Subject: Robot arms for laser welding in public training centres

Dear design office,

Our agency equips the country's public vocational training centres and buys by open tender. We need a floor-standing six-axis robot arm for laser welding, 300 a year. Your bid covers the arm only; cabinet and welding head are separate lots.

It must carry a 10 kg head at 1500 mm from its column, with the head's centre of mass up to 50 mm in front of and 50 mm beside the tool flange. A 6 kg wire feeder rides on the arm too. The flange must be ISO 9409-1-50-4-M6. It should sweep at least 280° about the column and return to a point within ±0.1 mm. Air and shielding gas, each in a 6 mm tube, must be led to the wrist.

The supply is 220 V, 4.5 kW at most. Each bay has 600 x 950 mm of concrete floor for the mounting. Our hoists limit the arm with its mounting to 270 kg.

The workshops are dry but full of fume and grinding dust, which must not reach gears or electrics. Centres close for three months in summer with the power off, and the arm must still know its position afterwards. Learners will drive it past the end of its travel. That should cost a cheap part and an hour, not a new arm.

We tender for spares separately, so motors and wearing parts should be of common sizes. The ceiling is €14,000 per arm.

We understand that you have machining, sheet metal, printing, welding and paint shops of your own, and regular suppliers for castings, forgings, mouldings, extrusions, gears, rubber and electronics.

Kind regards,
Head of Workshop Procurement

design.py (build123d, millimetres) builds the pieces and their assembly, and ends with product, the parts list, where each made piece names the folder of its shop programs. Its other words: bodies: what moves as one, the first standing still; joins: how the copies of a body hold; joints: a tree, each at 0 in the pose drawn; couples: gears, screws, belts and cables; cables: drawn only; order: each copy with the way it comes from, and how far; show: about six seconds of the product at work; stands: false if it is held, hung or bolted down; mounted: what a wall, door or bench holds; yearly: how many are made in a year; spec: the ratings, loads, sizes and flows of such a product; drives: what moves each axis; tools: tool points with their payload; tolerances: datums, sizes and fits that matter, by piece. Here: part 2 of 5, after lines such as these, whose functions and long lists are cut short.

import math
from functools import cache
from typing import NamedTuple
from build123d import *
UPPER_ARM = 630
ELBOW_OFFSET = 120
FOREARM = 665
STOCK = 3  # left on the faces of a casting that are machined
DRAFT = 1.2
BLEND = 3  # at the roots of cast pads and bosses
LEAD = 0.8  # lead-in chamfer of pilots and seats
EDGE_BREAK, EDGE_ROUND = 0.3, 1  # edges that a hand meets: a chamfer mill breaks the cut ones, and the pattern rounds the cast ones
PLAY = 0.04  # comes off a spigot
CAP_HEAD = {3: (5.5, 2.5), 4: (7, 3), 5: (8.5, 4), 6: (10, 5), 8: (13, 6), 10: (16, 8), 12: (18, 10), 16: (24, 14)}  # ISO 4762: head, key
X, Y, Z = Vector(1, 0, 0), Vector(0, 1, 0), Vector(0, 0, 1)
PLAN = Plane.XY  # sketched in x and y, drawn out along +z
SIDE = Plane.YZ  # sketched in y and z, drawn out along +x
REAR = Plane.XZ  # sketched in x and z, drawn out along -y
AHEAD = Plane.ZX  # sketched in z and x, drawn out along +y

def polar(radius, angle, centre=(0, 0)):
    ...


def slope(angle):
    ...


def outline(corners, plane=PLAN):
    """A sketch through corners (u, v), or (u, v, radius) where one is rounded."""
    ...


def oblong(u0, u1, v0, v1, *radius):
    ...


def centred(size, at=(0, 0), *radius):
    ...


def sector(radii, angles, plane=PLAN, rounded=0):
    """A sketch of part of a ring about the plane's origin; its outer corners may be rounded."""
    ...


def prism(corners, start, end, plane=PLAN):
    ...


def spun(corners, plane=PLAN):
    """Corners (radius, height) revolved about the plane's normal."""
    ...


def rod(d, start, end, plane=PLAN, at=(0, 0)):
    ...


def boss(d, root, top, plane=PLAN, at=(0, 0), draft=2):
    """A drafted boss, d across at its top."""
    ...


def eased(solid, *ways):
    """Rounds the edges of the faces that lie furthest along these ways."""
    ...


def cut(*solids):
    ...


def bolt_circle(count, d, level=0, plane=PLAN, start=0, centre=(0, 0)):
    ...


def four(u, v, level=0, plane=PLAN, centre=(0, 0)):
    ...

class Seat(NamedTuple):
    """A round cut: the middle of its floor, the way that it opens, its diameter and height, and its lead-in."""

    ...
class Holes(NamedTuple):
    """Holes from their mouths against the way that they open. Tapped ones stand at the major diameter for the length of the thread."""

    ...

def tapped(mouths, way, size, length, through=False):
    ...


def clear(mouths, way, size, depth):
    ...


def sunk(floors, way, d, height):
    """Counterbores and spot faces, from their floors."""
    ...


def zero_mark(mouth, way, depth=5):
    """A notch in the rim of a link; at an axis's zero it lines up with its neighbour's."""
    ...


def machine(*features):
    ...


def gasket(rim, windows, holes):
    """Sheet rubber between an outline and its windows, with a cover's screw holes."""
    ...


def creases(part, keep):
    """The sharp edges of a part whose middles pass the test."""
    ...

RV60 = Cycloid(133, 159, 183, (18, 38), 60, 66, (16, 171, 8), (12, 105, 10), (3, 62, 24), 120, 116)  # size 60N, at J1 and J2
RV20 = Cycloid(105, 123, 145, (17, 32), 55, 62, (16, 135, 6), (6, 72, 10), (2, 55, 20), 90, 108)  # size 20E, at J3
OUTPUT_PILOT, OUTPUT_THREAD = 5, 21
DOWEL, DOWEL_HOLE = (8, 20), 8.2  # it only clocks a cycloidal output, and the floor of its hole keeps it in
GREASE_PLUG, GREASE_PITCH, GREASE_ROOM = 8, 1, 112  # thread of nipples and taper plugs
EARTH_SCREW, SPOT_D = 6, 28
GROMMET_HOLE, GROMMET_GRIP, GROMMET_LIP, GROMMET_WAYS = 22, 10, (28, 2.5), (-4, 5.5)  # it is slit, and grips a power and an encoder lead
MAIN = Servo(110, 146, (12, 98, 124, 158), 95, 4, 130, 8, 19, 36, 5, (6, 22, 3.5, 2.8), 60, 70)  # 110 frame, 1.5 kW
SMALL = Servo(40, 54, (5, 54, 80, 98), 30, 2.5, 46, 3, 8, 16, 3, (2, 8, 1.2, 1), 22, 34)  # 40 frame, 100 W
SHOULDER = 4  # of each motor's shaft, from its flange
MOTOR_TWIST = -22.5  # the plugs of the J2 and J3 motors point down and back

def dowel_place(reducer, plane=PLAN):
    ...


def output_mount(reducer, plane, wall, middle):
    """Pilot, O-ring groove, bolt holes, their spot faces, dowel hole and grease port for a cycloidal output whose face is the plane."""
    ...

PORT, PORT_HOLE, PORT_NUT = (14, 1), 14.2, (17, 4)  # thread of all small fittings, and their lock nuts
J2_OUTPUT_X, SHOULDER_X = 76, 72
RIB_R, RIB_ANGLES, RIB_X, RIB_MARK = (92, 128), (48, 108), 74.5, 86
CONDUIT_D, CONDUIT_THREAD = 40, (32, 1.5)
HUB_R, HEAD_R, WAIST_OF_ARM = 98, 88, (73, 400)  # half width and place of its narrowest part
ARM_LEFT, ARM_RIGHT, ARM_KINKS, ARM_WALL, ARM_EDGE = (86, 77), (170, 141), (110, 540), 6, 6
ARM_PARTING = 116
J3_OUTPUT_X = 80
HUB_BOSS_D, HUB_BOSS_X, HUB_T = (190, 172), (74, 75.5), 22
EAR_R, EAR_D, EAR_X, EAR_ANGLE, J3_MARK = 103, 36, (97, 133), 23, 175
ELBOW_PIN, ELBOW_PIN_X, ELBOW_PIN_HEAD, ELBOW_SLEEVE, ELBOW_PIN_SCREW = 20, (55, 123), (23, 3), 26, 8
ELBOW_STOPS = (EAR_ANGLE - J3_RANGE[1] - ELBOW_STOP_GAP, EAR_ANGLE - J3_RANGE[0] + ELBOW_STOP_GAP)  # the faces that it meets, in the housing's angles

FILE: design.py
HUB_OPENING, HUB_COVER_D, HUB_COVER_T, HUB_COVER_H, HUB_SCREWS = 128, 168, 5, 26, (4, 154)
HUBS = (0, UPPER_ARM)
HUB_COVER_X = tuple(x + 1 for x in ARM_RIGHT)

ARM_FACES = (Plane((J2_OUTPUT_X, 0, 0), Y, X), Plane((J3_OUTPUT_X, 0, UPPER_ARM), Y, X))
ARM_PILOTS, ARM_GROOVES, ARM_HOLES, ARM_SPOTS, ARM_DOWELS, ARM_PORTS = zip(*(output_mount(rv, face, HUB_T, HUB_T + STOCK) for rv, face in zip((RV60, RV20), ARM_FACES)))
ARM_BOSS_FACES = [Seat(face.offset(-OUTPUT_PILOT).origin, -X, rv.output_d + 10, STOCK) for face, rv in zip(ARM_FACES, (RV60, RV20))]
ARM_EARTH = tapped([Vector(J2_OUTPUT_X + HUB_T, 0, -27)], X, EARTH_SCREW, 11)
ARM_EARTH_SPOT = sunk(ARM_EARTH.mouths, X, SPOT_D, STOCK)
ARM_PORT_MOUTH = (18, 1)  # a drill's point opens each grease port toward its output
COVER_SEATS = [Seat(Vector(x, 0, z), X, HUB_COVER_D + 8, STOCK) for x, z in zip(HUB_COVER_X, HUBS)]
COVER_THREADS = [tapped(bolt_circle(*HUB_SCREWS, x, SIDE, 45, (0, z)), X, 6, ARM_WALL + 3, True) for x, z in zip(HUB_COVER_X, HUBS)]
ARM_MARKS = [zero_mark(Vector(RIB_X, *polar(RIB_R[1], RIB_MARK)), -X, 10), zero_mark(Vector(HUB_BOSS_X[1], *polar(HEAD_R - 1.5, J3_MARK, (0, UPPER_ARM))), -X, 9)]
EAR_AT = polar(EAR_R, EAR_ANGLE, (0, UPPER_ARM))
EAR_SOCKET = Holes([Vector(EAR_X[0], *EAR_AT)], -X, ELBOW_PIN, ELBOW_PIN_X[1] - EAR_X[0])
EAR_HOLE = clear([Vector(EAR_X[1], *EAR_AT)], X, ELBOW_PIN_SCREW, EAR_X[1] - ELBOW_PIN_X[1])


def arm_outline(inset):
    foot, head = polar(HUB_R - inset, 6), polar(HEAD_R - inset, -7, (0, UPPER_ARM))
    waist = (WAIST_OF_ARM[0] - inset, WAIST_OF_ARM[1])
    with BuildSketch(SIDE.offset(ARM_PARTING)) as sketch:
        with BuildLine():
            toe = ThreePointArc((-foot[0], foot[1]), (0, inset - HUB_R), foot)
            crown = ThreePointArc(head, (0, UPPER_ARM + HEAD_R - inset), (-head[0], head[1]))
            Spline(foot, waist, head, tangents=(polar(1, 96), polar(1, 83)))
            Spline((-head[0], head[1]), (-waist[0], waist[1]), (-foot[0], foot[1]), tangents=(polar(1, -83), polar(1, -96)))
        make_face()
    return sketch.sketch.face()


def arm_edge_view(inset):
    ends = (-HUB_R - 20, UPPER_ARM + HEAD_R + 20)
    left, right = [x + inset for x in ARM_LEFT], [x - inset for x in ARM_RIGHT]
    corners = [(left[0], ends[0]), (right[0], ends[0]), (right[0], ARM_KINKS[0], 500), (right[1], ARM_KINKS[1], 500), (right[1], ends[1]), (left[1], ends[1]), (left[1], ARM_KINKS[1], 900), (left[0], ARM_KINKS[0], 900)]
    return prism(corners, -120, 120, REAR)


def ear(x):
    """The ear's section: round about the pin, and flared into the head."""
    radius = EAR_D / 2 + (ARM_PARTING - EAR_X[0] - abs(x - ARM_PARTING)) * slope(2)
    with BuildSketch(SIDE.offset(x)) as sketch:
        with BuildLine():
            ends = [polar(radius, EAR_ANGLE + side * 60, EAR_AT) for side in (-1, 1)]
            roots = [polar(42, EAR_ANGLE + side * 150, end) for side, end in zip((-1, 1), ends)]
            ThreePointArc(ends[0], polar(radius, EAR_ANGLE, EAR_AT), ends[1])
            Polyline(ends[1], roots[1], roots[0], ends[0])
        make_face()
    return sketch.sketch.face()


@cache
def arm_skin():
    with BuildPart() as skin:
        reach = 60
        loft([arm_outline(abs(x) * slope(DRAFT)).translate(X * x) for x in (-reach, 0, reach)], ruled=True)
        add(arm_edge_view(0), mode=Mode.INTERSECT)
        fillet(creases(skin.part, lambda p: abs(p.X - ARM_PARTING) > 22), ARM_EDGE)
        for d, x, wall, ring, z in zip(HUB_BOSS_D, HUB_BOSS_X, ARM_LEFT, ARM_BOSS_FACES, HUBS):
            add([eased(boss(d, wall + 6, x, SIDE, (0, z)), -X), boss(ring.d - 1, x + 1, ring.at.X - STOCK, SIDE, (0, z))])
        add([boss(HUB_COVER_D + 1, x - 6, x + STOCK, SIDE, (0, z)) for x, z in zip(HUB_COVER_X, HUBS)])
        rib = [(RIB_R[0], ARM_LEFT[0] + 4), (RIB_R[1] + 1, ARM_LEFT[0] + 4), (RIB_R[1], RIB_X, 2), (RIB_R[0], RIB_X)]
        arc = Solid.revolve(outline(rib, Plane((0, 0, 0), Y, -Z)).rotate(Axis.X, RIB_ANGLES[0]), RIB_ANGLES[1] - RIB_ANGLES[0], Axis.X)
        add(eased(arc, *((0, *polar(1, angle + turn)) for angle, turn in zip(RIB_ANGLES, (-90, 90)))))
        add(eased(Solid.make_loft([ear(x).outer_wire() for x in (EAR_X[0], ARM_PARTING, EAR_X[1])], ruled=True), -X, X))
    return skin.part


@cache
def arm_room():
    with BuildPart() as room:
        extrude(arm_outline(ARM_WALL + 1), 70, both=True)
        add(arm_edge_view(ARM_WALL), mode=Mode.INTERSECT)
        fillet(creases(room.part, lambda p: True), 4)
        for face, rv, x, z in zip(ARM_FACES, (RV60, RV20), HUB_COVER_X, HUBS):
            top = face.origin.X + HUB_T + STOCK
            cut(boss(rv.output_d + 4, top - 22, top, SIDE, (0, z), 30))
            add(rod(HUB_OPENING, x - 14, x + 10, SIDE, (0, z)))
    return room.part


def make_upper_arm():
    with BuildPart() as arm:
        add(arm_skin())
        cut(arm_room())
        machine(*ARM_BOSS_FACES, *ARM_PILOTS, *ARM_GROOVES, *ARM_HOLES, *ARM_SPOTS, *ARM_DOWELS, *ARM_PORTS)
        radius, depth = ARM_PORT_MOUTH[0] / 2, ARM_PORT_MOUTH[1]
        cut(*(spun([(0, 0), (radius, 0), (radius, depth), (0, depth + radius * slope(31))], face) for face in ARM_FACES))
        machine(ARM_EARTH_SPOT, ARM_EARTH, *COVER_SEATS, *COVER_THREADS, EAR_SOCKET, EAR_HOLE, *ARM_MARKS)
    return arm.part


ELBOW_SHANK, ELBOW_NECK = (ELBOW_PIN - PLAY) / 2, ELBOW_PIN_X[1] - ELBOW_PIN_X[0]  # z = 0 on the floor of the pin's socket
ELBOW_PIN_OUTSIDE = [(ELBOW_SHANK - 1, 0), (ELBOW_SHANK, 1), (ELBOW_SHANK, ELBOW_NECK), (ELBOW_PIN_HEAD[0] / 2, ELBOW_NECK), (ELBOW_PIN_HEAD[0] / 2, ELBOW_NECK + ELBOW_PIN_HEAD[1])]
ELBOW_PIN_THREAD = tapped([Vector()], -Z, ELBOW_PIN_SCREW, 12)


def make_elbow_pin():
    with BuildPart() as pin:
        add(spun([(0, 0), *ELBOW_PIN_OUTSIDE, (0, ELBOW_PIN_OUTSIDE[-1][1])]))
        machine(ELBOW_PIN_THREAD)
    return pin.part


HUB_COVER_HOLES = clear(bolt_circle(*HUB_SCREWS, HUB_COVER_T, start=45), Z, 6, HUB_COVER_T)
HUB_COVER_SPOTS = sunk(HUB_COVER_HOLES.mouths, Z, 13, STOCK)
HUB_COVER_FACE = Seat(Z * HUB_COVER_H, Z, 60, STOCK)
HUB_COVER_PORT = Holes([HUB_COVER_FACE.at], Z, CONDUIT_THREAD[0], 12, 12, CONDUIT_THREAD[1])


def hub_cover_skin():
    top = HUB_COVER_H + STOCK
    return spun([(0, -STOCK), (HUB_COVER_D / 2 + 0.3, -STOCK), (HUB_COVER_D / 2, HUB_COVER_T + 2, 1.5), (67, HUB_COVER_T + 2, 6), (50, 20, 12), (27, 20, 3), (26, top), (0, top)])


def hub_cover_room():
    under = HUB_COVER_H - HUB_COVER_PORT.depth
    return spun([(0, -STOCK), (HUB_OPENING / 2, -STOCK), (HUB_OPENING / 2 - 0.5, 2, 4), (48, under, 8), (0, under)])


def make_hub_cover():
    """Dished, so that the harness has room to turn into the gland"""
    with BuildPart() as cover:
        add(hub_cover_skin())
        cut(hub_cover_room())
        split(bisect_by=PLAN)
        machine(HUB_COVER_FACE, HUB_COVER_PORT, HUB_COVER_SPOTS, HUB_COVER_HOLES)
    return cover.part


def make_hub_gasket():
    return gasket(Face(Wire.make_circle(HUB_COVER_D / 2)), Face(Wire.make_circle(HUB_OPENING / 2 + 4)), HUB_COVER_HOLES)


GLAND_H, GLAND_STEM, GLAND_BORE, GLAND_SOCKET = 24, 13, 27, 14
CORRUGATION = (5, 2.4, 0.8)  # pitch, depth and wall of the conduits


def make_conduit_gland():
    r, stem, bore, floor = CONDUIT_D / 2, CONDUIT_THREAD[0] / 2, GLAND_BORE / 2, GLAND_H - GLAND_SOCKET
    with BuildPart() as gland:
        with BuildSketch():
            RegularPolygon(r + 2, 6, major_radius=False)
        extrude(amount=6)
        ribs = [corner for z in range(9, GLAND_H - 3, 4) for corner in ((r + 2.2, z), (r + 2.2, z + 2.5), (r + 1.5, z + 2.5), (r + 1.5, z + 4))]
        add(spun([(0, -GLAND_STEM), (stem, -GLAND_STEM), (stem, 0), (r + 1.5, 0), (r + 1.5, 9), *ribs[:-1], (r + 1.5, GLAND_H), (0, GLAND_H)]))
        claw = floor + 1.4 * CORRUGATION[0]
        socket = [(r + 0.15, floor), (r + 0.15, claw - 0.5), (r - 0.5, claw - 0.5), (r - 0.5, claw), (r + 0.15, claw + 1), (r + 0.15, GLAND_H)]
        cut(spun([(0, -GLAND_STEM), (stem - 0.3, -GLAND_STEM), (bore, -GLAND_STEM + 1.5, 3), (bore, floor), *socket, (0, GLAND_H)]))
    return gland.part


def conduit_path(corners):
    """A flat line through corners (x, y, radius) between two ends."""
    with BuildLine() as path:
        FilletPolyline(*(corner[:2] for corner in corners), radius=[corner[2] for corner in corners[1:-1]])
    return path.wire()


def make_conduit(corners):
    path, (pitch, depth, wall) = conduit_path(corners), CORRUGATION
    count = round(path.length / pitch - 0.2)
    steps = [(k + part, sink) for k in range(count + 1) for part, sink in ((0, 0), (0.2, 0), (0.6, depth))][:-1]

    def rings(stations):
        planes = [(Plane(path @ (at / steps[-1][0]), Z, path % (at / steps[-1][0])), sink) for at, sink in stations]
        return Solid.make_loft([Wire.make_circle(CONDUIT_D / 2 - sink, plane) for plane, sink in planes], ruled=True)

    with BuildPart() as conduit:
        add(rings(steps))
        cut(rings([(at, sink + wall) for at, sink in steps]))
    return conduit.part


# ---------------------------------------------------------------- elbow housing: J4 is its y axis, and J3 lies under its origin
BARREL_R, HUMP_HALF, HUMP_Z, HUMP_EDGE, ELBOW_WALL = 81, 48, 97, 14, 7
HUMP_FRONT = ((88, HUMP_Z), (134, 22))
NOSE_Y, NOSE_R = 176, 71
SEAM_Y, SEAM_LEAN = -50, 28
ELBOW_DRUM_R, ELBOW_DRUM_X, RIM_T, RIM_H = 85, (-20, 73), 5, 7
SCALLOP_R, DRUM_BLEND = 81, 12
RIM_BOSSES, RIM_BOSS_R = {143: -52, 218: -31, 318: -31}, 80  # angle: x of its top
LUG_X, LUG_ANGLE, LUG_R, LUG_W = (55, 71), -97, 103, 18
LUG_RIB = [(ELBOW_DRUM_R - 5, LUG_ANGLE), (LUG_R - 2, LUG_ANGLE), (EAR_R + 9, ELBOW_STOPS[0] - 7), (EAR_R + 9, ELBOW_STOPS[0]), (ELBOW_DRUM_R - 5, ELBOW_STOPS[0])]  # the lug runs on forward to its face
PIN_WAY = (EAR_R + ELBOW_SLEEVE / 2 + 3, ELBOW_PIN_X[0] - ELBOW_PIN_HEAD[1] - 2, ELBOW_STOPS[1])  # radius, floor and end of the hollow in which the stop pin swings
PIN_WAY_END, PIN_WAY_ROOF = 8, 10  # degrees of wall behind that end, and the wall over the hollow, which ties it forward
GREASE_BULGE_R = 66  # the wall round the grease room of J3 is thick enough to feed the ring of threads ahead of it
TOP_PADS_Y, TOP_PAD, TOP_PAD_Z = (32, 80), (82, 15), 107
PORT_X, PORT_AT, PORT_SIZE = 80, (24, 61), 52
PORT_RIB, PORT_RIB_Y = [(28, 92), (42.5, 77.5, 5), (70, 77.5), (70, 92)], (20, 46)  # inside, it feeds the gland's boss from the rear pad
J3_LEADS_Y, J3_LEADS_ANGLE = 103, 215  # where the J3 leads come out
J4_FACE_Y, BULKHEAD_Y, BULKHEAD_T, BULKHEAD_HOLE, SKIRT_D = 178, 140, 12, 60, 114
J4_MOTOR_Y, J4_CENTRES = 63, 52.1
J4_SEAL = (110, 125, 7)
MOTOR_PLATE_T, PLATE_SLOTS = 6, (39, (-32, -16))


class Harmonic(NamedTuple):
    """A strain wave reducer: its flange, with through holes, and its hub, with tapped ones."""

    flange_d: float
    flange_t: float
    flange_screws: tuple  # count, circle, size
    pilot_d: float
    hub_d: float
    hub_screws: tuple


SHF25 = Harmonic(110, 10, (12, 102, 4), 86, 85, (12, 77, 4))  # hollow, at J4
SHG17 = Harmonic(80, 9, (12, 74, 3), 66, 56, (12, 48, 3))  # with an input shaft, at J5
CSD17 = Harmonic(62, 22, (8, 56, 3), 44, 34, (6, 22, 4))  # flat, at J6
SMALL_PILOT = 3

J3_FACE = Plane((J3_OUTPUT_X, 0, -ELBOW_OFFSET), Y, X)
J3_SIDE = Plane((0, 0, -ELBOW_OFFSET), Y, X)
J3_MOTOR_FACE = J3_FACE.offset(-RV20.motor_face)
SEAM = Plane((0, SEAM_Y, 0), X, (0, -math.cos(math.radians(SEAM_LEAN)), math.sin(math.radians(SEAM_LEAN))))
SEAM_SCREWS = [(-50, 74), (50, 74), (-66, -30), (66, -30), (0, -79)]
SEAM_BOSSES = (15, 15, 15, 30, 15)  # their depths; the long one props the end of the stop pin's hollow

J3_DRUM_FACE = Seat(J3_SIDE.offset(ELBOW_DRUM_X[1]).origin, X, 2 * ELBOW_DRUM_R + 5, 8)
J3_RECESS = Seat(J3_FACE.offset(-RV20.flange[1]).origin, X, RV20.flange_d + 4, RV20.flange[1] - J3_OUTPUT_X + ELBOW_DRUM_X[1])
J3_PILOT = Seat(J3_FACE.offset(-RV20.case_end - 1).origin, X, RV20.pilot_d, RV20.case_end + 1 - RV20.flange[1], LEAD)
J3_THREADS = tapped(bolt_circle(*RV20.case_bolts[:2], -RV20.flange[1], J3_FACE), X, RV20.case_bolts[2], 17)
J3_MOTOR_PILOT = Seat(J3_MOTOR_FACE.offset(-STOCK).origin, X, MAIN.pilot_d, 12 + STOCK)
J3_MOTOR_SEAT = Seat(J3_MOTOR_FACE.origin, -X, MAIN.corner_d + 6, STOCK)
J3_MOTOR_THREADS = tapped(bolt_circle(4, MAIN.circle, 0, J3_MOTOR_FACE, 45 + MOTOR_TWIST), -X, MAIN.screw, 16)
J3_DRAIN = Holes([J3_SIDE.from_local_coords((ELBOW_DRUM_R + 1, 0, 6))], Y, GREASE_PLUG, ELBOW_DRUM_R + 5 - GREASE_BULGE_R, 12, GREASE_PITCH)
RIM_THREADS = tapped([J3_SIDE.from_local_coords((*polar(RIM_BOSS_R + 8 * (x < -40), a), x)) for a, x in RIM_BOSSES.items()], -X, 5, 9)
NOSE_FACE = Seat(Y * NOSE_Y, Y, 2 * NOSE_R + 6, STOCK)
NOSE_MARK = zero_mark(Vector(-NOSE_R, NOSE_Y, 0), Y)
SKIRT_BORE = Seat(Y * (BULKHEAD_Y + SMALL_PILOT), Y, SKIRT_D, NOSE_Y - BULKHEAD_Y - SMALL_PILOT)
J4_PILOT = Seat(Y * BULKHEAD_Y, Y, SHF25.hub_d, SMALL_PILOT, 0.5)
J4_SEAL_SEAT = Seat(Y * (NOSE_Y - J4_SEAL[2]), Y, J4_SEAL[1], J4_SEAL[2], 0.5)
DRUM_MARK = zero_mark(J3_SIDE.from_local_coords((*polar(ELBOW_DRUM_R - 1.5, J3_MARK), ELBOW_DRUM_X[1])), X, 9)
BULKHEAD_BACK = Seat(Y * (BULKHEAD_Y - BULKHEAD_T), -Y, SHF25.hub_screws[1] + 11, STOCK)
BULKHEAD_HOLES = clear(bolt_circle(*SHF25.hub_screws[:2], BULKHEAD_Y, AHEAD, 15), Y, SHF25.hub_screws[2], BULKHEAD_T)
LUG_Y, LUG_FACE = J4_MOTOR_Y + MOTOR_PLATE_T, (24, 50, 10, 51)
J4_PLATE_THREADS = tapped([Vector(s * PLATE_SLOTS[0], LUG_Y, round(J4_CENTRES) + v) for s in (-1, 1) for v in PLATE_SLOTS[1]], -Y, 5, 13.5)
SEAM_THREADS = tapped([SEAM.from_local_coords(at) for at in SEAM_SCREWS], SEAM.z_dir, 5, 10.5)
PORT_SPOT = Seat(Vector(PORT_X, *PORT_AT), X, 80, STOCK)
PORT_THREAD = Holes([PORT_SPOT.at], X, CONDUIT_THREAD[0], 12, 12, CONDUIT_THREAD[1])
TOP_THREADS = tapped([Vector(s * 28, y, TOP_PAD_Z) for s in (-1, 1) for y in TOP_PADS_Y], Z, 6, 9)
J3_LEAD_WAY = Holes(bolt_circle(1, 2 * BARREL_R + 2, J3_LEADS_Y, AHEAD, J3_LEADS_ANGLE), bolt_circle(1, 2, 0, AHEAD, J3_LEADS_ANGLE)[0], GROMMET_HOLE, GROMMET_GRIP + 1)


def pad(size, y, root, top):
    """A pad with stock on its top, drafted both ways from the parting at x = 0."""
    half, reach, lean = size[0] / 2, size[1] / 2, size[0] / 2 * slope(DRAFT)
    with BuildPart() as block:
        right = [(half, y - reach, 3), (half, y + reach, 3)]
        add(prism([(0, y - reach - lean), *right, (0, y + reach + lean), *((-u, v, r) for u, v, r in right[::-1])], root, top + STOCK))
        add(prism([(-half - 1, root), (half + 1, root), (half + 1, top + STOCK - lean), (0, top + STOCK), (-half - 1, top + STOCK - lean)], -y - reach - 2, reach + 2 - y, REAR), mode=Mode.INTERSECT)
    return block.part


def teardrop(inset, plane):
    """The housing's section: the barrel, and flanks that rise to a flat top."""
    radius, edge = BARREL_R - inset, max(HUMP_EDGE - inset, 8)
    centre = (HUMP_HALF - inset * 0.7 - edge, HUMP_Z - inset - edge)
    angle = math.degrees(math.atan2(centre[1], centre[0]) - math.acos((radius - edge) / math.hypot(*centre)))
    right = [polar(radius, angle), polar(edge, angle, centre), polar(edge, 45 + angle / 2, centre), polar(edge, 90, centre)]
    left = [(-u, v) for u, v in right]
    with BuildSketch(plane) as sketch:
        with BuildLine():
            ThreePointArc(left[0], (0, -radius), right[0])
            for side in (left, right):
                Line(*side[:2])
                ThreePointArc(*side[1:])
            Line(left[3], right[3])
        make_face()
    return sketch.sketch.face()


def elbow_body(inset, behind, nose):
    """Teardrop and barrel from the seam forward; nose is the barrel's outline ahead of the hump."""
    with BuildPart() as body:
        extrude(teardrop(inset, REAR.offset(130)), 130 + nose[0][1], dir=Y)
        cut(hump_front(inset))
        if not inset:
            fillet(creases(body.part, lambda p: HUMP_FRONT[0][0] - 1 < p.Y < HUMP_FRONT[1][0] and p.Z > 40), 6)
        add(spun([(0, 40), (BARREL_R - inset, 40), *nose, (0, nose[-1][1])], AHEAD))
        split(bisect_by=SEAM.offset(behind), keep=Keep.BOTTOM)
    return body.part


def hump_front(inset):
    (y0, z0), (y1, z1) = HUMP_FRONT
    back, lean = 1.2 * inset, (y1 - y0) / (z0 - z1)
    return prism([(y0 - back - 20 * lean, z0 + 20), (y1 - back, z1), (y1 + 40, z1), (y1 + 40, z0 + 20)], -90, 90, SIDE)


def drum_cove():
    """The blend between barrel and drum; its toes lie just under their skins."""
    with BuildPart() as cove:
        add([rod(2 * BARREL_R - 0.6, -130, 130, AHEAD), rod(2 * ELBOW_DRUM_R - 2.6, -100, 100, Plane(J3_SIDE.origin, -Z, X))])
        fillet(creases(cove.part, lambda p: abs(p.X) < BARREL_R and abs(p.Y) < ELBOW_DRUM_R), DRUM_BLEND)
        add(prism(oblong(ELBOW_DRUM_X[0] + 3, ELBOW_DRUM_X[1] - 1, -110, 110), -ELBOW_OFFSET, 0), mode=Mode.INTERSECT)
        cut(rod(2 * ELBOW_DRUM_R - RIM_T, -100, 100, J3_SIDE))
        split(bisect_by=SEAM.offset(STOCK), keep=Keep.BOTTOM)
    return cove.part

@cache
def elbow_skin():
    left, right = ELBOW_DRUM_X
    with BuildPart() as skin:
        add(elbow_body(0, STOCK, [(BARREL_R, 136), (BARREL_R - 1.5, 152, 60), (NOSE_R, NOSE_Y + STOCK)]))
        add(drum_cove())
        cut(boss(2 * SCALLOP_R - 2, -100, J3_MOTOR_FACE.origin.X, J3_SIDE, draft=3))
        reach, floor, end = PIN_WAY
        extrude(sector((55, reach), (-10, end), J3_SIDE.offset(floor), 3), BARREL_R + 2 - floor, dir=X, taper=-DRAFT, mode=Mode.SUBTRACT)
        rim = [(ELBOW_DRUM_R - RIM_T - 1, left + RIM_H, 2), (ELBOW_DRUM_R - RIM_T, left, 2), (ELBOW_DRUM_R, left, 2)]
        face, corner = J3_MOTOR_FACE.origin.X, MAIN.corner_d / 2
        seat = [(0, face - STOCK), (corner - STOCK - EDGE_ROUND, face - STOCK), (corner, face + EDGE_ROUND), (corner + 1, left + RIM_H, 2)]  # the cast bevel outlasts the facing
        add(spun([*seat, *rim, (ELBOW_DRUM_R + 0.5, 0), (ELBOW_DRUM_R - 1, right + STOCK), (0, right + STOCK)], J3_SIDE))
        add([eased(boss(16, 0, p.X, SIDE, (p.Y, p.Z)), -X) for p in RIM_THREADS.mouths])
        lug = Plane(J3_SIDE.origin, (0, *polar(1, LUG_ANGLE + 90)), (0, *polar(1, LUG_ANGLE)))
        extrude(outline(oblong(-LUG_W / 2, LUG_W / 2, *LUG_X, 2), lug.offset(ELBOW_DRUM_R - 4)), LUG_R - ELBOW_DRUM_R + 4, taper=3)
        add(prism([(*polar(*corner), 2) for corner in LUG_RIB], LUG_X[0] + 1, LUG_X[1] - 1, J3_SIDE))
        for y in TOP_PADS_Y:
            add(pad(TOP_PAD, y, HUMP_Z - 10, TOP_PAD_Z))
            fillet(creases(skin.part, lambda p: abs(p.Y - y) < TOP_PAD[1] / 2 + 2 and abs(p.X) < TOP_PAD[0] / 2 + 1 and HUMP_Z - 7 < p.Z < HUMP_Z + 0.1), BLEND)
        extrude(outline(centred((PORT_SIZE + 2, PORT_SIZE + 2), PORT_AT, 5), SIDE.offset(25)), PORT_X + STOCK - 25, taper=DRAFT)
    return skin.part


@cache
def elbow_rooms():
    """The room of the J4 drive with the bore ahead of it, and the grease room of J3."""
    back = BULKHEAD_BACK.at.Y - STOCK
    with BuildPart() as room:
        add(elbow_body(ELBOW_WALL, 12, [(BARREL_R - ELBOW_WALL, back - 6), (BARREL_R - ELBOW_WALL - 6, back)]))
        cut(spun([(0, -90), (SCALLOP_R + 10, -90), (SCALLOP_R + 7, -24), (77, -14), (77, 28), (82, 38), (82, 90), (0, 90)], J3_SIDE))
        reach, floor, end = PIN_WAY
        bulge = Solid.extrude(sector((55, reach + PIN_WAY_ROOF), (-10, end + PIN_WAY_END), J3_SIDE.offset(floor - ELBOW_WALL), 10), X * 50)
        cut(bulge.fillet(ELBOW_WALL + 1, [edge for edge in bulge.edges().group_by(Axis.X)[0] if (edge @ 0.5 - J3_SIDE.offset(floor).origin).length > 60]))
        cut(*(boss(17, 14, -depth, SEAM, at, 0.5) for at, depth in zip(SEAM_SCREWS, SEAM_BOSSES)))
        inner, (low, high) = PLATE_SLOTS[0] - 8, (round(J4_CENTRES) + v for v in PLATE_SLOTS[1])
        cut(*(prism(oblong(s * inner, s * 90, low - 6, high + 9, 5), -LUG_Y - 18, STOCK - LUG_Y, REAR) for s in (-1, 1)))  # the J4 hub screws pass under these lugs
        add(prism(centred((PORT_SIZE - 14, PORT_SIZE - 14), PORT_AT, 5), 20, PORT_X - PORT_THREAD.depth, SIDE))
        cut(prism(PORT_RIB, *(-y for y in PORT_RIB_Y), REAR))
        bore, floor = SKIRT_D / 2 - STOCK, SKIRT_BORE.at.Y + STOCK
        add(spun([(0, 100), (BULKHEAD_HOLE / 2, 100), (BULKHEAD_HOLE / 2, floor), (bore + 14, floor, 4), (bore + 13, floor + 10, 5), (bore, J4_SEAL_SEAT.at.Y - 4), (bore, NOSE_Y + 10), (0, NOSE_Y + 10)], AHEAD))
    with BuildPart() as grease:
        steps = [(MAIN.pilot_d / 2 - STOCK, -45), (MAIN.pilot_d / 2 - STOCK, J3_MOTOR_FACE.origin.X + 12), (GREASE_ROOM / 2, J3_MOTOR_FACE.origin.X + 12, 4), (GREASE_ROOM / 2, -4), (GREASE_BULGE_R, -4, 6), (GREASE_BULGE_R, 12, 4), (GREASE_ROOM / 2, J3_PILOT.at.X - 2), (GREASE_ROOM / 2, J3_PILOT.at.X + STOCK)]
        for seat, top in ((J3_PILOT, J3_RECESS.at.X + STOCK), (J3_RECESS, 90)):
            steps += [(seat.d / 2 - STOCK, seat.at.X + STOCK), (seat.d / 2 - STOCK, top)]
        add(spun([(0, -45), *steps, (0, 90)], J3_SIDE))
    return room.part, grease.part


def make_elbow_housing():
    with BuildPart() as housing:
        add(elbow_skin())
        cut(*elbow_rooms())
        split(bisect_by=SEAM, keep=Keep.BOTTOM)
        split(bisect_by=PLAN.offset(TOP_PAD_Z), keep=Keep.BOTTOM)
        cut(*(prism(oblong(s * LUG_FACE[0], s * LUG_FACE[1], *LUG_FACE[2:], 10), -LUG_Y, STOCK - LUG_Y, REAR) for s in (-1, 1)))
        machine(J3_DRUM_FACE, J3_RECESS, J3_PILOT, J3_THREADS, J3_MOTOR_PILOT, J3_MOTOR_SEAT, J3_MOTOR_THREADS, J3_DRAIN, RIM_THREADS, DRUM_MARK)
        machine(NOSE_FACE, NOSE_MARK, SKIRT_BORE, J4_SEAL_SEAT, J4_PILOT, BULKHEAD_BACK, BULKHEAD_HOLES, J4_PLATE_THREADS, SEAM_THREADS, PORT_SPOT, PORT_THREAD, TOP_THREADS, J3_LEAD_WAY)
    return housing.part


# ---------------------------------------------------------------- elbow cover, with z = 0 on the seam
COVER_WALL = 4.5
ELBOW_COVER_ROWS = [(-STOCK, -0.6), (0, 0), (14, 5), (27, 12), (36, 19), (40, 25), (42, 33)]  # height, and how far it is drawn in
ELBOW_COVER_HOLES = clear([Vector(*at, 6) for at in SEAM_SCREWS], Z, 5, 6)
SCOOP_W, SCOOPS = 12, [(at, polar(20, angle, at)) for at, angle in zip(SEAM_SCREWS, (159, 21, 201, -21, -90))]  # the screws' pockets run out through the rim


def cover_loft(rows):
    rims = []
    for height, inset in rows:
        rim = teardrop(0, PLAN).outer_wire()
        start = rim.param_at_point((0, -BARREL_R, 0))
        spots = [rim.position_at((start + k / 64) % 1) for k in range(64)]
        middle, half = (HUMP_Z - BARREL_R) / 2, (HUMP_Z + BARREL_R) / 2 / math.cos(math.radians(SEAM_LEAN))
        stretch = 1 / math.cos(math.radians(SEAM_LEAN))
        rims.append(Wire(Edge.make_spline([Vector(p.X * (1 - inset / BARREL_R), (middle + (p.Y - middle) * (1 - inset / half)) * stretch, height) for p in spots], periodic=True, parameters=list(range(65)))))
    return Solid.make_loft(rims)


@cache
def elbow_cover_room():
    with BuildPart() as room:
        add(cover_loft([(-STOCK - 1, COVER_WALL), (12, 9.5), (24, 15.5), (32, 22), (36, 28), (37.5, 35)]))
        cut(*(boss(16, 38, -STOCK - 2, PLAN, at, 1.5) for at in (*SEAM_SCREWS, (0, SEAM_SCREWS[-1][1] - 5))))
    return room.part


def make_elbow_cover():
    with BuildPart() as cover:
        add(cover_loft(ELBOW_COVER_ROWS))
        cut(elbow_cover_room())
        split(bisect_by=PLAN)
        with BuildSketch(PLAN.offset(ELBOW_COVER_HOLES.depth)):
            for screw, mouth in SCOOPS:
                SlotCenterPoint((Vector(screw) + Vector(mouth)) / 2, screw, SCOOP_W)
        extrude(amount=ELBOW_COVER_ROWS[-1][0], mode=Mode.SUBTRACT)
        machine(ELBOW_COVER_HOLES)
    return cover.part


def make_elbow_gasket():
    rim, window = (scale(teardrop(inset, PLAN), (1, 1 / math.cos(math.radians(SEAM_LEAN)), 1), about=(0, 0, 0)).face() for inset in (0, ELBOW_WALL + 1))
    return gasket(rim, window - [Pos(*at) * Face(Wire.make_circle(8)) for at in SEAM_SCREWS], ELBOW_COVER_HOLES)


# ---------------------------------------------------------------- forearm with the wrist fork, in the housing's coordinates
TUBE_R, TUBE_WALL, COLLAR_R, COLLAR_Y, FORK_BLEND = 55, 5.5, 70, (200, 224), 14
FORK_R, FORK_Y, FORK_X, FORK_GAP, FORK_ROOT = 58, (480, FOREARM - 4), 64, 43, FOREARM - 74
BAY_X, BAY_R, BAY_Y = 55, 46, (FORK_Y[0], FOREARM - 1)  # the sunk bays under the side covers
J5_CENTRES, WINDOW = 150, 68  # the left window is milled, the right one cast
J5_MOTOR_Y = FOREARM - J5_CENTRES
J5_OUTPUT_X = -31
CAP_D, CAP_PILOT_D, CAP_SCREWS = 88, 73, (6, 80)
SIDE_SCREWS = [(FORK_Y[0] - 52, 0), *((y, s * 51.5) for y in (518, 640) for s in (-1, 1)), (FORK_Y[1] + 53.5, 0)]
DECK, DECK_Y, DECK_Z, DECK_T, DECK_SCREWS, DECK_HOLE = (76, 62), 518, 61, 6, (32, 25), (52, 36)
DECK_PORTS = {"air": (-14, 4), "gas": (14, -4)}
FEEDER_PAD, FEEDER_PAD_Y, FEEDER_PAD_Z = (76, 18), 271, 62

FOREARM_FACE = Seat(Y * J4_FACE_Y, -Y, 2 * COLLAR_R + 6, STOCK)
COLLAR_MARK = zero_mark(Vector(-COLLAR_R, J4_FACE_Y, 0), -Y)
FOREARM_PILOT = Seat(Y * (J4_FACE_Y + SMALL_PILOT + 1), -Y, SHF25.pilot_d, SMALL_PILOT + 1, 0.5)
FOREARM_THREADS = tapped(bolt_circle(*SHF25.flange_screws[:2], J4_FACE_Y, AHEAD), -Y, SHF25.flange_screws[2], 12)
J5_BORES = [Seat(Vector(s * (FORK_GAP - 1), FOREARM, 0), X * s, d, BAY_X - FORK_GAP + 1, 0.5) for s, d in ((-1, SHG17.pilot_d), (1, CAP_PILOT_D))]
J5_THREADS = tapped(bolt_circle(*SHG17.flange_screws[:2], -BAY_X, SIDE, 0, (FOREARM, 0)), -X, SHG17.flange_screws[2], 8.5)
CAP_THREADS = tapped(bolt_circle(*CAP_SCREWS, BAY_X, SIDE, 0, (FOREARM, 0)), X, 3, 8.5)
J5_PLATE_THREADS = tapped([Vector(-BAY_X, J5_MOTOR_Y + v, s * PLATE_SLOTS[0]) for s in (-1, 1) for v in PLATE_SLOTS[1]], -X, 5, 8, True)
SIDE_THREADS = [tapped([Vector(s * FORK_X, y, z) for y, z in SIDE_SCREWS], X * s, 4, 9.5) for s in (-1, 1)]
DECK_THREADS = tapped(four(*DECK_SCREWS, DECK_Z, centre=(0, DECK_Y)), Z, 4, 8.5)
BLANK_THREAD = tapped([Vector(-37, 576, FORK_R - 1)], Z, 6, 6, True)
FORK_MARK = zero_mark(Vector(FORK_GAP, FOREARM, FORK_R + 1), Z, 11)
CLIP_THREADS = tapped([Vector(BAY_X, FORK_ROOT - 19, s * 38) for s in (1, -1)], X, 4, 8, True)  # hold the leads of J5 and J6
COIL_THREADS = tapped([Vector(BAY_X, FOREARM - 51, s * 18) for s in (1, -1)], X, 4, 8)
J5_WINDOW = centred((WINDOW, WINDOW), (J5_MOTOR_Y, 0), 8)
BLANK_SPOT = sunk(BLANK_THREAD.mouths, Z, 12, 3)
FEEDER_THREADS = tapped([Vector(s * 29, FEEDER_PAD_Y, FEEDER_PAD_Z) for s in (-1, 1)], Z, 6, 9)


def stadium(ends, radius, plane):
    with BuildSketch(plane) as sketch:
        SlotCenterPoint(((ends[0] + ends[1]) / 2, 0), (ends[1], 0), 2 * radius)
    return sketch.sketch.face()


def fork_cove():
    """The blend between tube and fork; its toes lie just under their skins."""
    with BuildPart() as cove:
        add([rod(2 * TUBE_R - 0.6, FORK_Y[0] - 100, FORK_Y[0], AHEAD), rod(2 * FORK_R - 0.6, -100, 100, SIDE, (FORK_Y[0], 0))])
        fillet(creases(cove.part, lambda p: abs(p.X) < FORK_X and p.Y > FORK_Y[0] - FORK_R), FORK_BLEND)
        add(prism(oblong(-FORK_X - STOCK, FORK_X + STOCK, 0, FORK_Y[0]), -FORK_R, FORK_R), mode=Mode.INTERSECT)
        cut(rod(FORK_R + BAY_R, -100, 100, SIDE, (FORK_Y[0], 0)))
    return cove.part


@cache
def forearm_skin():
    with BuildPart() as skin:
        for side in (-1, 1):
            rim = FORK_X + STOCK
            loft([stadium(FORK_Y, FORK_R + 1.4, SIDE), stadium(FORK_Y, FORK_R, SIDE.offset(side * rim))])
            loft([stadium(BAY_Y, BAY_R - STOCK - 0.5, SIDE.offset(side * (BAY_X + STOCK))), stadium(BAY_Y, BAY_R - STOCK, SIDE.offset(side * rim))], mode=Mode.SUBTRACT)
        flare = [(TUBE_R, 74, 80), (FORK_R - 0.5, 51), (FORK_R - 0.5, 0), (0, 0)]
        collar = [(COLLAR_R, J4_FACE_Y - STOCK), (COLLAR_R - 1.5, COLLAR_Y[0], 10), (TUBE_R, COLLAR_Y[1], 20)]
        add(spun([(0, J4_FACE_Y - STOCK), *collar, *((r, FORK_Y[0] - back, *blend) for r, back, *blend in flare)], AHEAD))
        add(fork_cove())
        add([pad(DECK, DECK_Y, FORK_R - 6, DECK_Z), pad(FEEDER_PAD, FEEDER_PAD_Y, 25, FEEDER_PAD_Z)])
        fillet(creases(skin.part, lambda p: abs(p.Y - FEEDER_PAD_Y) < FEEDER_PAD[1] and abs(math.hypot(p.X, p.Z) - TUBE_R) < 0.1), BLEND)
    return skin.part


@cache
def forearm_room():
    inside, bore, rear = TUBE_R - TUBE_WALL, SHF25.pilot_d / 2 - STOCK, FORK_Y[0] - 38
    with BuildPart() as room:
        add(spun([(0, J4_FACE_Y - 12), (bore, J4_FACE_Y - 12), (bore, COLLAR_Y[0] - 2, 4), (inside, COLLAR_Y[0] + 8, 8), (inside, rear - 3, 8), (36, rear + 22), (0, rear + 22)], AHEAD))
        add(prism(oblong(rear, FORK_ROOT - 7, 7 - FORK_R, FORK_R - 7)[1:3] + [(rear, FORK_R - 7, 44), (rear, 7 - FORK_R, 44)], 8 - BAY_X, BAY_X - 8, SIDE))
        with BuildSketch(PLAN.offset(DECK_Z - 15)):  # the bosses of the deck's screws run on to the cheeks, which feed them
            for p in DECK_THREADS.mouths:
                SlotCenterPoint((math.copysign(BAY_X, p.X), p.Y), (p.X, p.Y), 12)
        extrude(amount=12, taper=-2, mode=Mode.SUBTRACT)
        add([prism(J5_WINDOW, 0, FORK_X + 10, SIDE), prism(centred((WINDOW - 2 * STOCK,) * 2, (J5_MOTOR_Y, 0), 8), -FORK_X - 10, 0, SIDE)])
        add(prism(centred(DECK_HOLE, (0, DECK_Y), 10), 40, DECK_Z + 12))
    with BuildPart() as gap:
        add(prism(oblong(-FORK_GAP, FORK_GAP, FORK_ROOT, FOREARM + 90, 5), -FORK_R - 10, FORK_R + 10))
        add([rod(seat.d - 2 * STOCK, 0, seat.way.X * (FORK_X + 10), SIDE, (FOREARM, 0)) for seat in J5_BORES])
    return room.part, gap.part


def make_forearm():
    with BuildPart() as forearm:
        add(forearm_skin())
        cut(*forearm_room())
        for side in (-1, 1):
            cut(prism(oblong(FORK_Y[0] - 70, FOREARM + 70, -70, 70), side * FORK_X, side * (FORK_X + 10), SIDE))
            extrude(stadium(BAY_Y, BAY_R, SIDE.offset(side * BAY_X)), 20, dir=X * side, mode=Mode.SUBTRACT)
        cut(prism(centred((100, 80), (0, DECK_Y)), DECK_Z, DECK_Z + 10), prism(centred((100, 40), (0, FEEDER_PAD_Y)), FEEDER_PAD_Z, FEEDER_PAD_Z + 10))
        machine(FOREARM_FACE, FOREARM_PILOT, FOREARM_THREADS, *J5_BORES, J5_THREADS, CAP_THREADS, J5_PLATE_THREADS, *SIDE_THREADS, DECK_THREADS, FEEDER_THREADS)
        cut(prism(J5_WINDOW, -BAY_X, 0, SIDE))
        machine(COLLAR_MARK, FORK_MARK, CLIP_THREADS, COIL_THREADS, BLANK_SPOT, BLANK_THREAD)
    return forearm.part


DECK_HOLES = clear(four(*DECK_SCREWS, DECK_T), Z, 4, DECK_T)
DECK_PORT_HOLES = Holes([Vector(*at, DECK_T) for at in DECK_PORTS.values()], Z, PORT_HOLE, DECK_T)


def make_fitting_plate():
    with BuildPart() as plate:
        extrude(outline(centred(DECK, (0, 0), 5)), DECK_T)
        machine(DECK_HOLES, DECK_PORT_HOLES)
    return plate.part


def make_fitting_gasket():
    return gasket(outline(centred(DECK, (0, 0), 5)), outline(centred(DECK_HOLE, (0, 0), 10)), DECK_HOLES)


# ---------------------------------------------------------------- wrist cover: x runs along the forearm from J5, and z = 0 is the seam
SIDE_COVER_ENDS = tuple(y - FOREARM for y in FORK_Y)
SIDE_COVER = [(0, -STOCK), (FORK_R + 0.3, -STOCK), (FORK_R - 1, 4, 20), (FORK_R - 15, 25, 16), (0, 25)]  # half section: width, height
SIDE_COVER_INSIDE = [(0, -STOCK - 1), (FORK_R - 4.2, -STOCK - 1), (FORK_R - 5, 3, 16), (FORK_R - 17.2, 21, 12), (0, 21)]
SIDE_COVER_HOLES = clear([Vector(y - FOREARM, z, 6) for y, z in SIDE_SCREWS], Z, 4, 6)
SIDE_COVER_SINKS = sunk(SIDE_COVER_HOLES.mouths, Z, 8, 16)


def cover_shell(section):
    with BuildPart() as shell:
        for x, across in zip(SIDE_COVER_ENDS, (Y, -Y)):
            revolve(outline(section, Plane((x, 0, 0), across, across.cross(Z))), Axis((x, 0, 0), Z), 180)
        add(prism(section[1:-1] + [(-u, *rest) for u, *rest in section[-2:0:-1]], *SIDE_COVER_ENDS, SIDE))
    return shell.part


@cache
def wrist_cover_room():
    with BuildPart() as room:
        add(cover_shell(SIDE_COVER_INSIDE))
        cut(*(boss(14, 24, -STOCK - 2, at=(p.X, p.Y), draft=1.5) for p in SIDE_COVER_HOLES.mouths))
    return room.part


def make_wrist_cover():
    with BuildPart() as cover:
        add(cover_shell(SIDE_COVER))
        cut(wrist_cover_room())
        split(bisect_by=PLAN)
        machine(SIDE_COVER_HOLES, SIDE_COVER_SINKS)
    return cover.part


def make_wrist_gasket():
    return gasket(stadium(SIDE_COVER_ENDS, FORK_R, PLAN), stadium([y - FOREARM for y in BAY_Y], BAY_R, PLAN), SIDE_COVER_HOLES)


# ---------------------------------------------------------------- wrist body: J5 is its x axis, J6 its y axis
WRIST_R, WRIST_X, WRIST_WALL, SNOUT_R, SNOUT_Y = 48, 41, 6, 37, 105
J6_OUTPUT_Y, J6_MOTOR_Y, J6_ADAPTER_T = 101, 68, 7
STUB_SCREWS = (6, 64)
J6_SEAL = (45, 65, 5)  # it is pressed to a shoulder, and the flange's neck runs on 2 past it
J6_POCKET, J6_POCKET_Y = (SMALL.frame + 4, 8), 28  # side and corner of the milled way for the motor, and where it opens into the cored room

WRIST_SIDES = [Seat(X * (s * WRIST_X), X * s, 2 * WRIST_R + 6, STOCK) for s in (-1, 1)]
J5_PILOT = Seat(X * J5_OUTPUT_X, -X, SHG17.hub_d, WRIST_X + J5_OUTPUT_X, 0.5)
STUB_BORE = Seat(X * (J5_OUTPUT_X + WRIST_WALL), X, SHG17.hub_d, WRIST_X - J5_OUTPUT_X - WRIST_WALL, 0.5)
J5_HUB_HOLES = clear(bolt_circle(*SHG17.hub_screws[:2], J5_OUTPUT_X, SIDE), -X, SHG17.hub_screws[2], WRIST_WALL)
STUB_THREADS = tapped(bolt_circle(*STUB_SCREWS, WRIST_X, SIDE, 30), X, 3, 7)
SNOUT_FACE = Seat(Y * SNOUT_Y, Y, 2 * SNOUT_R + 4, STOCK)
J6_SEAL_SEAT = Seat(Y * (SNOUT_Y - J6_SEAL[2]), Y, J6_SEAL[1], J6_SEAL[2], 0.5)
J6_BORE = Seat(Y * J6_MOTOR_Y, Y, CSD17.flange_d, J6_SEAL_SEAT.at.Y - J6_MOTOR_Y, 0.3)
J6_THREADS = tapped(bolt_circle(*CSD17.flange_screws[:2], J6_MOTOR_Y, AHEAD, 22.5), Y, CSD17.flange_screws[2], 10)
WRIST_MARKS = [zero_mark(Vector(WRIST_X, 0, WRIST_R - 1), X, 8), zero_mark(Vector(0, SNOUT_Y, SNOUT_R), Y, 8)]


@cache
def wrist_skin():
    side = WRIST_X + STOCK
    with BuildPart() as skin:
        add(spun([(0, -side), (WRIST_R - 1, -side), (WRIST_R, 0), (WRIST_R - 1, side), (0, side)], SIDE))
        add(spun([(0, 0), (SNOUT_R + 1, 0), (SNOUT_R, SNOUT_Y + STOCK), (0, SNOUT_Y + STOCK)], AHEAD))
    return skin.part


@cache
def wrist_room():
    with BuildPart() as room:
        floor, port = STUB_BORE.at.X + STOCK, SHG17.hub_d / 2 - STOCK
        add(spun([(0, floor), (WRIST_R - WRIST_WALL - 1, floor, 5), (WRIST_R - WRIST_WALL - 1, WRIST_X - 11, 5), (port, WRIST_X - 11), (port, WRIST_X + 12), (0, WRIST_X + 12)], SIDE))
        add(prism(centred((J6_POCKET[0] - 2 * STOCK,) * 2, (0, 0), J6_POCKET[1]), 0, J6_MOTOR_Y + 10, AHEAD))
        add(rod(J6_BORE.d - 2 * STOCK, J6_MOTOR_Y + STOCK, SNOUT_Y + 12, AHEAD))
    return room.part


def make_wrist_body():
    with BuildPart() as body:
        add(wrist_skin())
        cut(wrist_room())
        cut(prism(centred((J6_POCKET[0],) * 2, (0, 0), J6_POCKET[1]), J6_POCKET_Y, J6_MOTOR_Y, AHEAD))
        machine(*WRIST_SIDES, J5_PILOT, STUB_BORE, J5_HUB_HOLES, STUB_THREADS, SNOUT_FACE, J6_SEAL_SEAT, J6_BORE, J6_THREADS, *WRIST_MARKS)
    return body.part


# ---------------------------------------------------------------- bought servo motors
RUNNING = 0.05  # a side, between the fixed and the moving part of a bought unit
TIE_R, TIE_ANGLES, TIE_SEAT = 56, (34, 146, 214, 326), 84
TIE_THREADS = tapped([Vector(*polar(TIE_R, a), -TIE_SEAT) for a in TIE_ANGLES], -Z, 5, 22)
CAP_LUGS = bolt_circle(4, 78, -MAIN.ends[2], start=45)
POWER_SOCKET, ENCODER_SOCKET = REAR.shift_origin((0, 0, -83)), REAR.shift_origin((0, 0, -142))  # both point to -y
POWER_SOCKET_AT, ENCODER_SOCKET_AT = 66, 43  # from the motor's axis
FLANGE_SEAL, SEAL_CORD, SEAL_GROOVE = 100, 2, (2.8, 1.55)


def motor_holes(motor):
    return clear(bolt_circle(4, motor.circle, start=45), Z, motor.screw, motor.ends[0])


def end_thread(motor):
    return tapped([Z * motor.shaft_l], Z, motor.end_screw, 3 * motor.end_screw)


def journal(motor):
    return motor.shaft_d + 3


def make_key(motor):  # DIN 6885 A
    width, length, depth, _ = motor.key
    with BuildPart() as key:
        with BuildSketch(Plane((motor.shaft_d / 2 - depth, 0, (SHOULDER + motor.shaft_l) / 2), Z, X)):
            SlotOverall(length, width)
        extrude(amount=width)
    return key.part


def keyed_end(motor):
    """Adds the shaft's end with its keyway and its thread."""
    add(spun([(0, 0), (motor.shaft_d / 2, 0), (motor.shaft_d / 2, motor.shaft_l - 0.5), (motor.shaft_d / 2 - 0.5, motor.shaft_l), (0, motor.shaft_l)]))
    cut(make_key(motor))
    machine(end_thread(motor))


def hub_keyway(motor, start, end):
    return prism(oblong(0, motor.shaft_d / 2 + motor.key[3], -motor.key[0] / 2, motor.key[0] / 2), start, end)


def frame_section(motor, level, notched):
    with BuildSketch(PLAN.offset(level)) as section:
        Rectangle(motor.frame, motor.frame)
        Circle(motor.corner_d / 2, mode=Mode.INTERSECT)
        if notched:
            with PolarLocations(motor.circle / 2 + 3, 4, 45):
                SlotOverall(CAP_HEAD[motor.screw][0] + 7.5, CAP_HEAD[motor.screw][0] + 1.5, mode=Mode.SUBTRACT)
                Rectangle(6, 30, align=(Align.MIN, Align.CENTER), mode=Mode.SUBTRACT)
    return section.sketch


def make_stator(motor):
    flange, end = motor.ends[:2]
    with BuildPart() as stator:
        extrude(frame_section(motor, -flange, False), flange)
        add(spun([(0, 0), ((motor.pilot_d - PLAY) / 2, 0), ((motor.pilot_d - PLAY) / 2, motor.pilot_h - 0.5), (motor.pilot_d / 2 - 0.5, motor.pilot_h), (0, motor.pilot_h)]))
        if motor is MAIN:
            add(spun([(0, -flange), (54, -flange), (54, -70), (52, -72), (52, -end), (0, -end)]))
            add([rod(12, -flange, -TIE_SEAT, at=(p.X, p.Y)) for p in TIE_THREADS.mouths])
            cut(*(rod(9.5, -TIE_SEAT, -end, at=(p.X, p.Y)) for p in TIE_THREADS.mouths))
            add([prism(oblong(u - 2, u + 2, -motor.frame / 2, motor.frame / 2, 1), -70, -flange) for u in (-33, -22, -11, 0, 11, 22, 33)])
            add(prism(centred((38, 30), (0, 0), 3), 45, POWER_SOCKET_AT - 6, POWER_SOCKET))
            add(rod(24, 45, POWER_SOCKET_AT + 8, POWER_SOCKET))
            cut(spun(oblong(FLANGE_SEAL / 2 - 0.4, FLANGE_SEAL / 2 - 0.4 + SEAL_GROOVE[0], -SEAL_GROOVE[1], 0)))
            machine(TIE_THREADS)
        else:
            extrude(frame_section(motor, -end, True), end - flange)
        cut(rod(journal(motor) + 2 * RUNNING, -end, SHOULDER), rod(motor.rotor_d + 1, -flange - 1, 5 - end))
        machine(motor_holes(motor))
    return stator.part


def make_brake(motor):
    start, end = motor.ends[1:3]
    with BuildPart() as brake:
        if motor is MAIN:
            with BuildSketch(PLAN.offset(-end)):
                Circle(48)
                with PolarLocations(49, 60):
                    Rectangle(5, 2.6)
            extrude(amount=end - start)
        else:
            extrude(frame_section(motor, -end, True), end - start)
        cut(rod(journal(motor) + 2 * RUNNING, -start, -end), rod(motor.rotor_d + 1, -start - 3, -start - 10))
    return brake.part


WRIST_NOSES = ([(-3, -5), (3, -5), (3, 3), (1, 5), (-3, 5)], [(-4, -3), (4, -3), (4, 3), (-2, 3), (-4, 1)])  # power and encoder: neither enters the other's socket, or turned round


def wrist_sockets(motor):
    return [Pos(side * 6, 0, -motor.ends[3]) for side in (-1, 1)]


def make_encoder(motor):
    start, end = motor.ends[2:]
    with BuildPart() as encoder:
        add(spun([(0, -start), (motor.cap_d / 2, -start), (motor.cap_d / 2 - 1, -end, 2), (0, -end)]))
        if motor is MAIN:
            add(rod(motor.cap_d + 8, -start, -start - 6))
            add([rod(d, -start, -start - h, at=(p.X, p.Y)) for p in CAP_LUGS for d, h in ((10, 8), (5.5, 11))])
            add(prism(centred((22, 22), (0, 0), 2), 25, ENCODER_SOCKET_AT - 5, ENCODER_SOCKET))
            add(rod(13, 25, ENCODER_SOCKET_AT + 4, ENCODER_SOCKET))
        else:
            cut(*(place * prism(nose, 0, 4) for place, nose in zip(wrist_sockets(motor), WRIST_NOSES)))
        cut(rod(journal(motor) + 2 * RUNNING, -start, -start - 5), rod(motor.cap_d - 9, -start - 5, 6 - end))
    return encoder.part


def make_rotor(motor):  # with the brake's disc and the encoder's
    flange, stator, brake, _ = motor.ends
    with BuildPart() as rotor:
        add(rod(journal(motor), -brake - 9, SHOULDER))
        add([rod(motor.rotor_d, -flange - 2, 6 - stator), rod(motor.rotor_d, -stator - 4, -stator - 9), rod(motor.cap_d - 12, -brake - 7, -brake - 9)])
        keyed_end(motor)
    return rotor.part


def round_plug(socket, at, stem, d, length, elbow):
    """A round plug with a coupling nut; an angled one ends toward the motor's flange."""
    with BuildPart() as plug:
        tail = [] if elbow else [(d / 2 - 2, at + length), (d / 2 - 4, at + length), (d / 2 - 4, at + length + 10)]
        body = [(d / 2 + 2, at - 4), (d / 2 + 2, at + 12), (d / 2 - 1, at + 12), (d / 2 - 1, at + 16), (d / 2, at + 16), (d / 2, at + length, 1.5), *tail]
        add(spun([(stem[0] / 2, at + stem[1]), (stem[0] / 2, at - 4), *body, (0, body[-1][1]), (0, at + stem[1])], socket))
        if elbow:
            add(spun([(0, 0), (d / 2 - 2, 0), (d / 2 - 2, elbow - 10), (d / 2 - 1, elbow - 10), (d / 2 - 1, elbow, 1.5), (0, elbow)], Plane(socket.offset(at + length - d / 2).origin)))
    return plug.part


POWER_PLUG, ENCODER_PLUG = (26, 54, 30), (14, 30, 22)  # diameter, length, elbow


def make_power_plug(angled):
    return round_plug(POWER_SOCKET, POWER_SOCKET_AT, (24, 8), *POWER_PLUG[:2], POWER_PLUG[2] * angled)


def make_encoder_plug():
    return round_plug(ENCODER_SOCKET, ENCODER_SOCKET_AT, (13, 4), *ENCODER_PLUG)


WRIST_PLUG = (9, 14, 7)  # its lead leaves toward +y


def make_wrist_plug(nose):
    with BuildPart() as plug:
        add(prism(centred(WRIST_PLUG[:2], (0, 0), 1), -WRIST_PLUG[2], 0))
        add(prism(nose, 0, 4))
    return plug.part


# ---------------------------------------------------------------- bought cycloidal reducers, with z = 0 on the output face
CASE_FRONT, INPUT_TEETH, MAIN_BEARING = 8, (26, 44, 60), (9, 10)


def case_holes(rv):
    return clear(bolt_circle(*rv.case_bolts[:2], -rv.flange[0]), Z, rv.case_bolts[2], rv.flange[1] - rv.flange[0])


def output_threads(rv):
    return tapped(bolt_circle(*rv.output_bolts[:2]), Z, rv.output_bolts[2], OUTPUT_THREAD)


def case_seal(rv):
    """Bore and place of the O-ring in the case's pilot."""
    return rv.pilot_d - 2 * SEAL_CORD, -rv.flange[1] - 7


def bearing_levels(rv):
    return -28 - MAIN_BEARING[1], 2 - rv.case_end


def make_cycloid_case(rv):
    pilot, bore, seal = (rv.pilot_d - PLAY) / 2, rv.output_d / 2 + RUNNING, case_seal(rv)[1]
    with BuildPart() as case:
        outside = [(pilot - 1, -CASE_FRONT), (pilot - 1, -rv.flange[0]), (rv.flange_d / 2, -rv.flange[0]), (rv.flange_d / 2, -rv.flange[1]), (pilot, -rv.flange[1]), (pilot, 1 - rv.case_end), (pilot - 1, -rv.case_end)]
        add(spun([(bore, -CASE_FRONT), *outside, (bore, -rv.case_end)]))
        cut(spun(oblong(rv.pilot_d / 2 - SEAL_GROOVE[1], rv.pilot_d / 2, seal - SEAL_GROOVE[0] / 2, seal + SEAL_GROOVE[0] / 2)))
        cut(rod(rv.output_d + 10, -CASE_FRONT, -CASE_FRONT - 6), *(rod(rv.output_d + 6, z, z + MAIN_BEARING[1]) for z in bearing_levels(rv)))
        machine(case_holes(rv))
    return case.part


def make_cycloid_output(rv):
    r = (rv.output_d - PLAY) / 2
    with BuildPart() as output:
        add(spun([(0, 0), (r - LEAD, 0), (r, -LEAD), (r, 1 - rv.case_end), (r - 9, 1 - rv.case_end), (r - 9, -rv.length), (0, -rv.length)]))
        cut(*(spun(oblong(rv.output_d / 2 + 3 - MAIN_BEARING[0] - RUNNING, r + 1, z - RUNNING, z + MAIN_BEARING[1] + RUNNING)) for z in bearing_levels(rv)))
        cut(rod(INPUT_TEETH[0] + 1, -rv.length, 0))
        machine(output_threads(rv), Holes(bolt_circle(*rv.cranks[:2], start=90), Z, rv.cranks[2], 6), Holes(dowel_place(rv), Z, DOWEL[0], DOWEL[1] / 2))
    return output.part


def make_ring(inner, outer, start, end):
    with BuildPart() as ring:
        add(spun(oblong(inner / 2, outer / 2, start, end)))
    return ring.part


def make_main_bearing(rv):
    return make_ring(rv.output_d + 6 - 2 * MAIN_BEARING[0], rv.output_d + 6, 0, MAIN_BEARING[1])


def make_lip_seal(rv):
    return make_ring(rv.output_d - PLAY, rv.output_d + 10, -CASE_FRONT - 6, -CASE_FRONT)


def make_input_gear():  # in the motor's coordinates
    d, start, end = INPUT_TEETH
    with BuildPart() as gear:
        add(spun([(MAIN.shaft_d / 2 + 0.5, 6), (16, 6), (16, start - 4), (d / 2, start), (d / 2, end - 1), (d / 2 - 1, end), (2.75, end), (2.75, MAIN.shaft_l), (MAIN.shaft_d / 2, MAIN.shaft_l), (MAIN.shaft_d / 2, 6.5)]))
        cut(hub_keyway(MAIN, 6, MAIN.shaft_l))
    return gear.part


# ---------------------------------------------------------------- bought strain wave reducers
J4_SHAFT, J4_SHAFT_END, J4_SET_Y = (38, 29), 104, 113  # hollow input shaft; J4 is laid out along the housing's y
J4_FLANGE_HOLES = clear([p - Y * SHF25.flange_t for p in FOREARM_THREADS.mouths], -Y, SHF25.flange_screws[2], SHF25.flange_t)
J4_HUB_THREADS = tapped(BULKHEAD_HOLES.mouths, -Y, SHF25.hub_screws[2], 10)
J4_FRONT = J4_FACE_Y + SMALL_PILOT
SLEEVE_SCREWS = (3, 46)

J4_SLEEVE_THREADS = tapped(bolt_circle(*SLEEVE_SCREWS, J4_FRONT, AHEAD), Y, 3, 6, True)


def make_j4_circular_spline():
    bore, hub, y = J4_SHAFT[0] / 2 + RUNNING, (SHF25.hub_d - PLAY) / 2, BULKHEAD_Y
    with BuildPart() as spline:
        add(spun([(bore, y), (hub - 0.5, y), (hub, y + 0.5), (hub, y + 27), (40, y + 27), (40, y + 34), (33.5, y + 34), (33.5, y + 18), (31.6, y + 18), (31.6, y + 6), (bore, y + 6)], AHEAD))
        machine(J4_HUB_THREADS)
    return spline.part


def make_j4_flexspline():
    bore, pilot, rim, y = J4_SHAFT[0] / 2 + RUNNING, (SHF25.pilot_d - PLAY) / 2, SHF25.flange_d / 2, J4_FACE_Y
    with BuildPart() as spline:
        cup = [(bore, y - 3), (30.5, y - 3), (30.5, y - 31), (31.3, y - 31), (31.3, y - 3), (40 + RUNNING, y - 3), (40 + RUNNING, y - SHF25.flange_t)]
        add(spun([*cup, (rim - 0.8, y - SHF25.flange_t), (rim, y - SHF25.flange_t + 0.8), (rim, y), (pilot, y), (pilot, J4_FRONT - 0.5), (pilot - 0.5, J4_FRONT), (bore, J4_FRONT)], AHEAD))
        machine(J4_FLANGE_HOLES, J4_SLEEVE_THREADS)
    return spline.part


def make_j4_wave_generator():
    r, bore, y = J4_SHAFT[0] / 2, J4_SHAFT[1] / 2, BULKHEAD_Y
    with BuildPart() as shaft:
        add(spun([(bore, J4_SHAFT_END), (r - 0.5, J4_SHAFT_END), (r, J4_SHAFT_END + 0.5), (r, y + 8), (30.3, y + 8), (30.3, y + 17), (r, y + 17), (r, J4_FRONT - 1), (bore, J4_FRONT - 1)], AHEAD))
        cut(*(prism(oblong(r - 0.5, r + 1, -6, 6), J4_SET_Y - 4, J4_SET_Y + 4, AHEAD).rotate(Axis.Y, a) for a in (0, 90)))
    return shaft.part


J5_FLANGE_HOLES = clear(bolt_circle(*SHG17.flange_screws[:2], SHG17.flange_t), Z, SHG17.flange_screws[2], SHG17.flange_t)  # z = 0 on the floor of the bay
J5_HUB_Z, J5_SEAL = -BAY_X - J5_OUTPUT_X, (SHG17.hub_d, 62, -12, -8)
J5_HUB_THREADS = tapped(bolt_circle(*SHG17.hub_screws[:2], J5_HUB_Z), -Z, SHG17.hub_screws[2], 7.5)
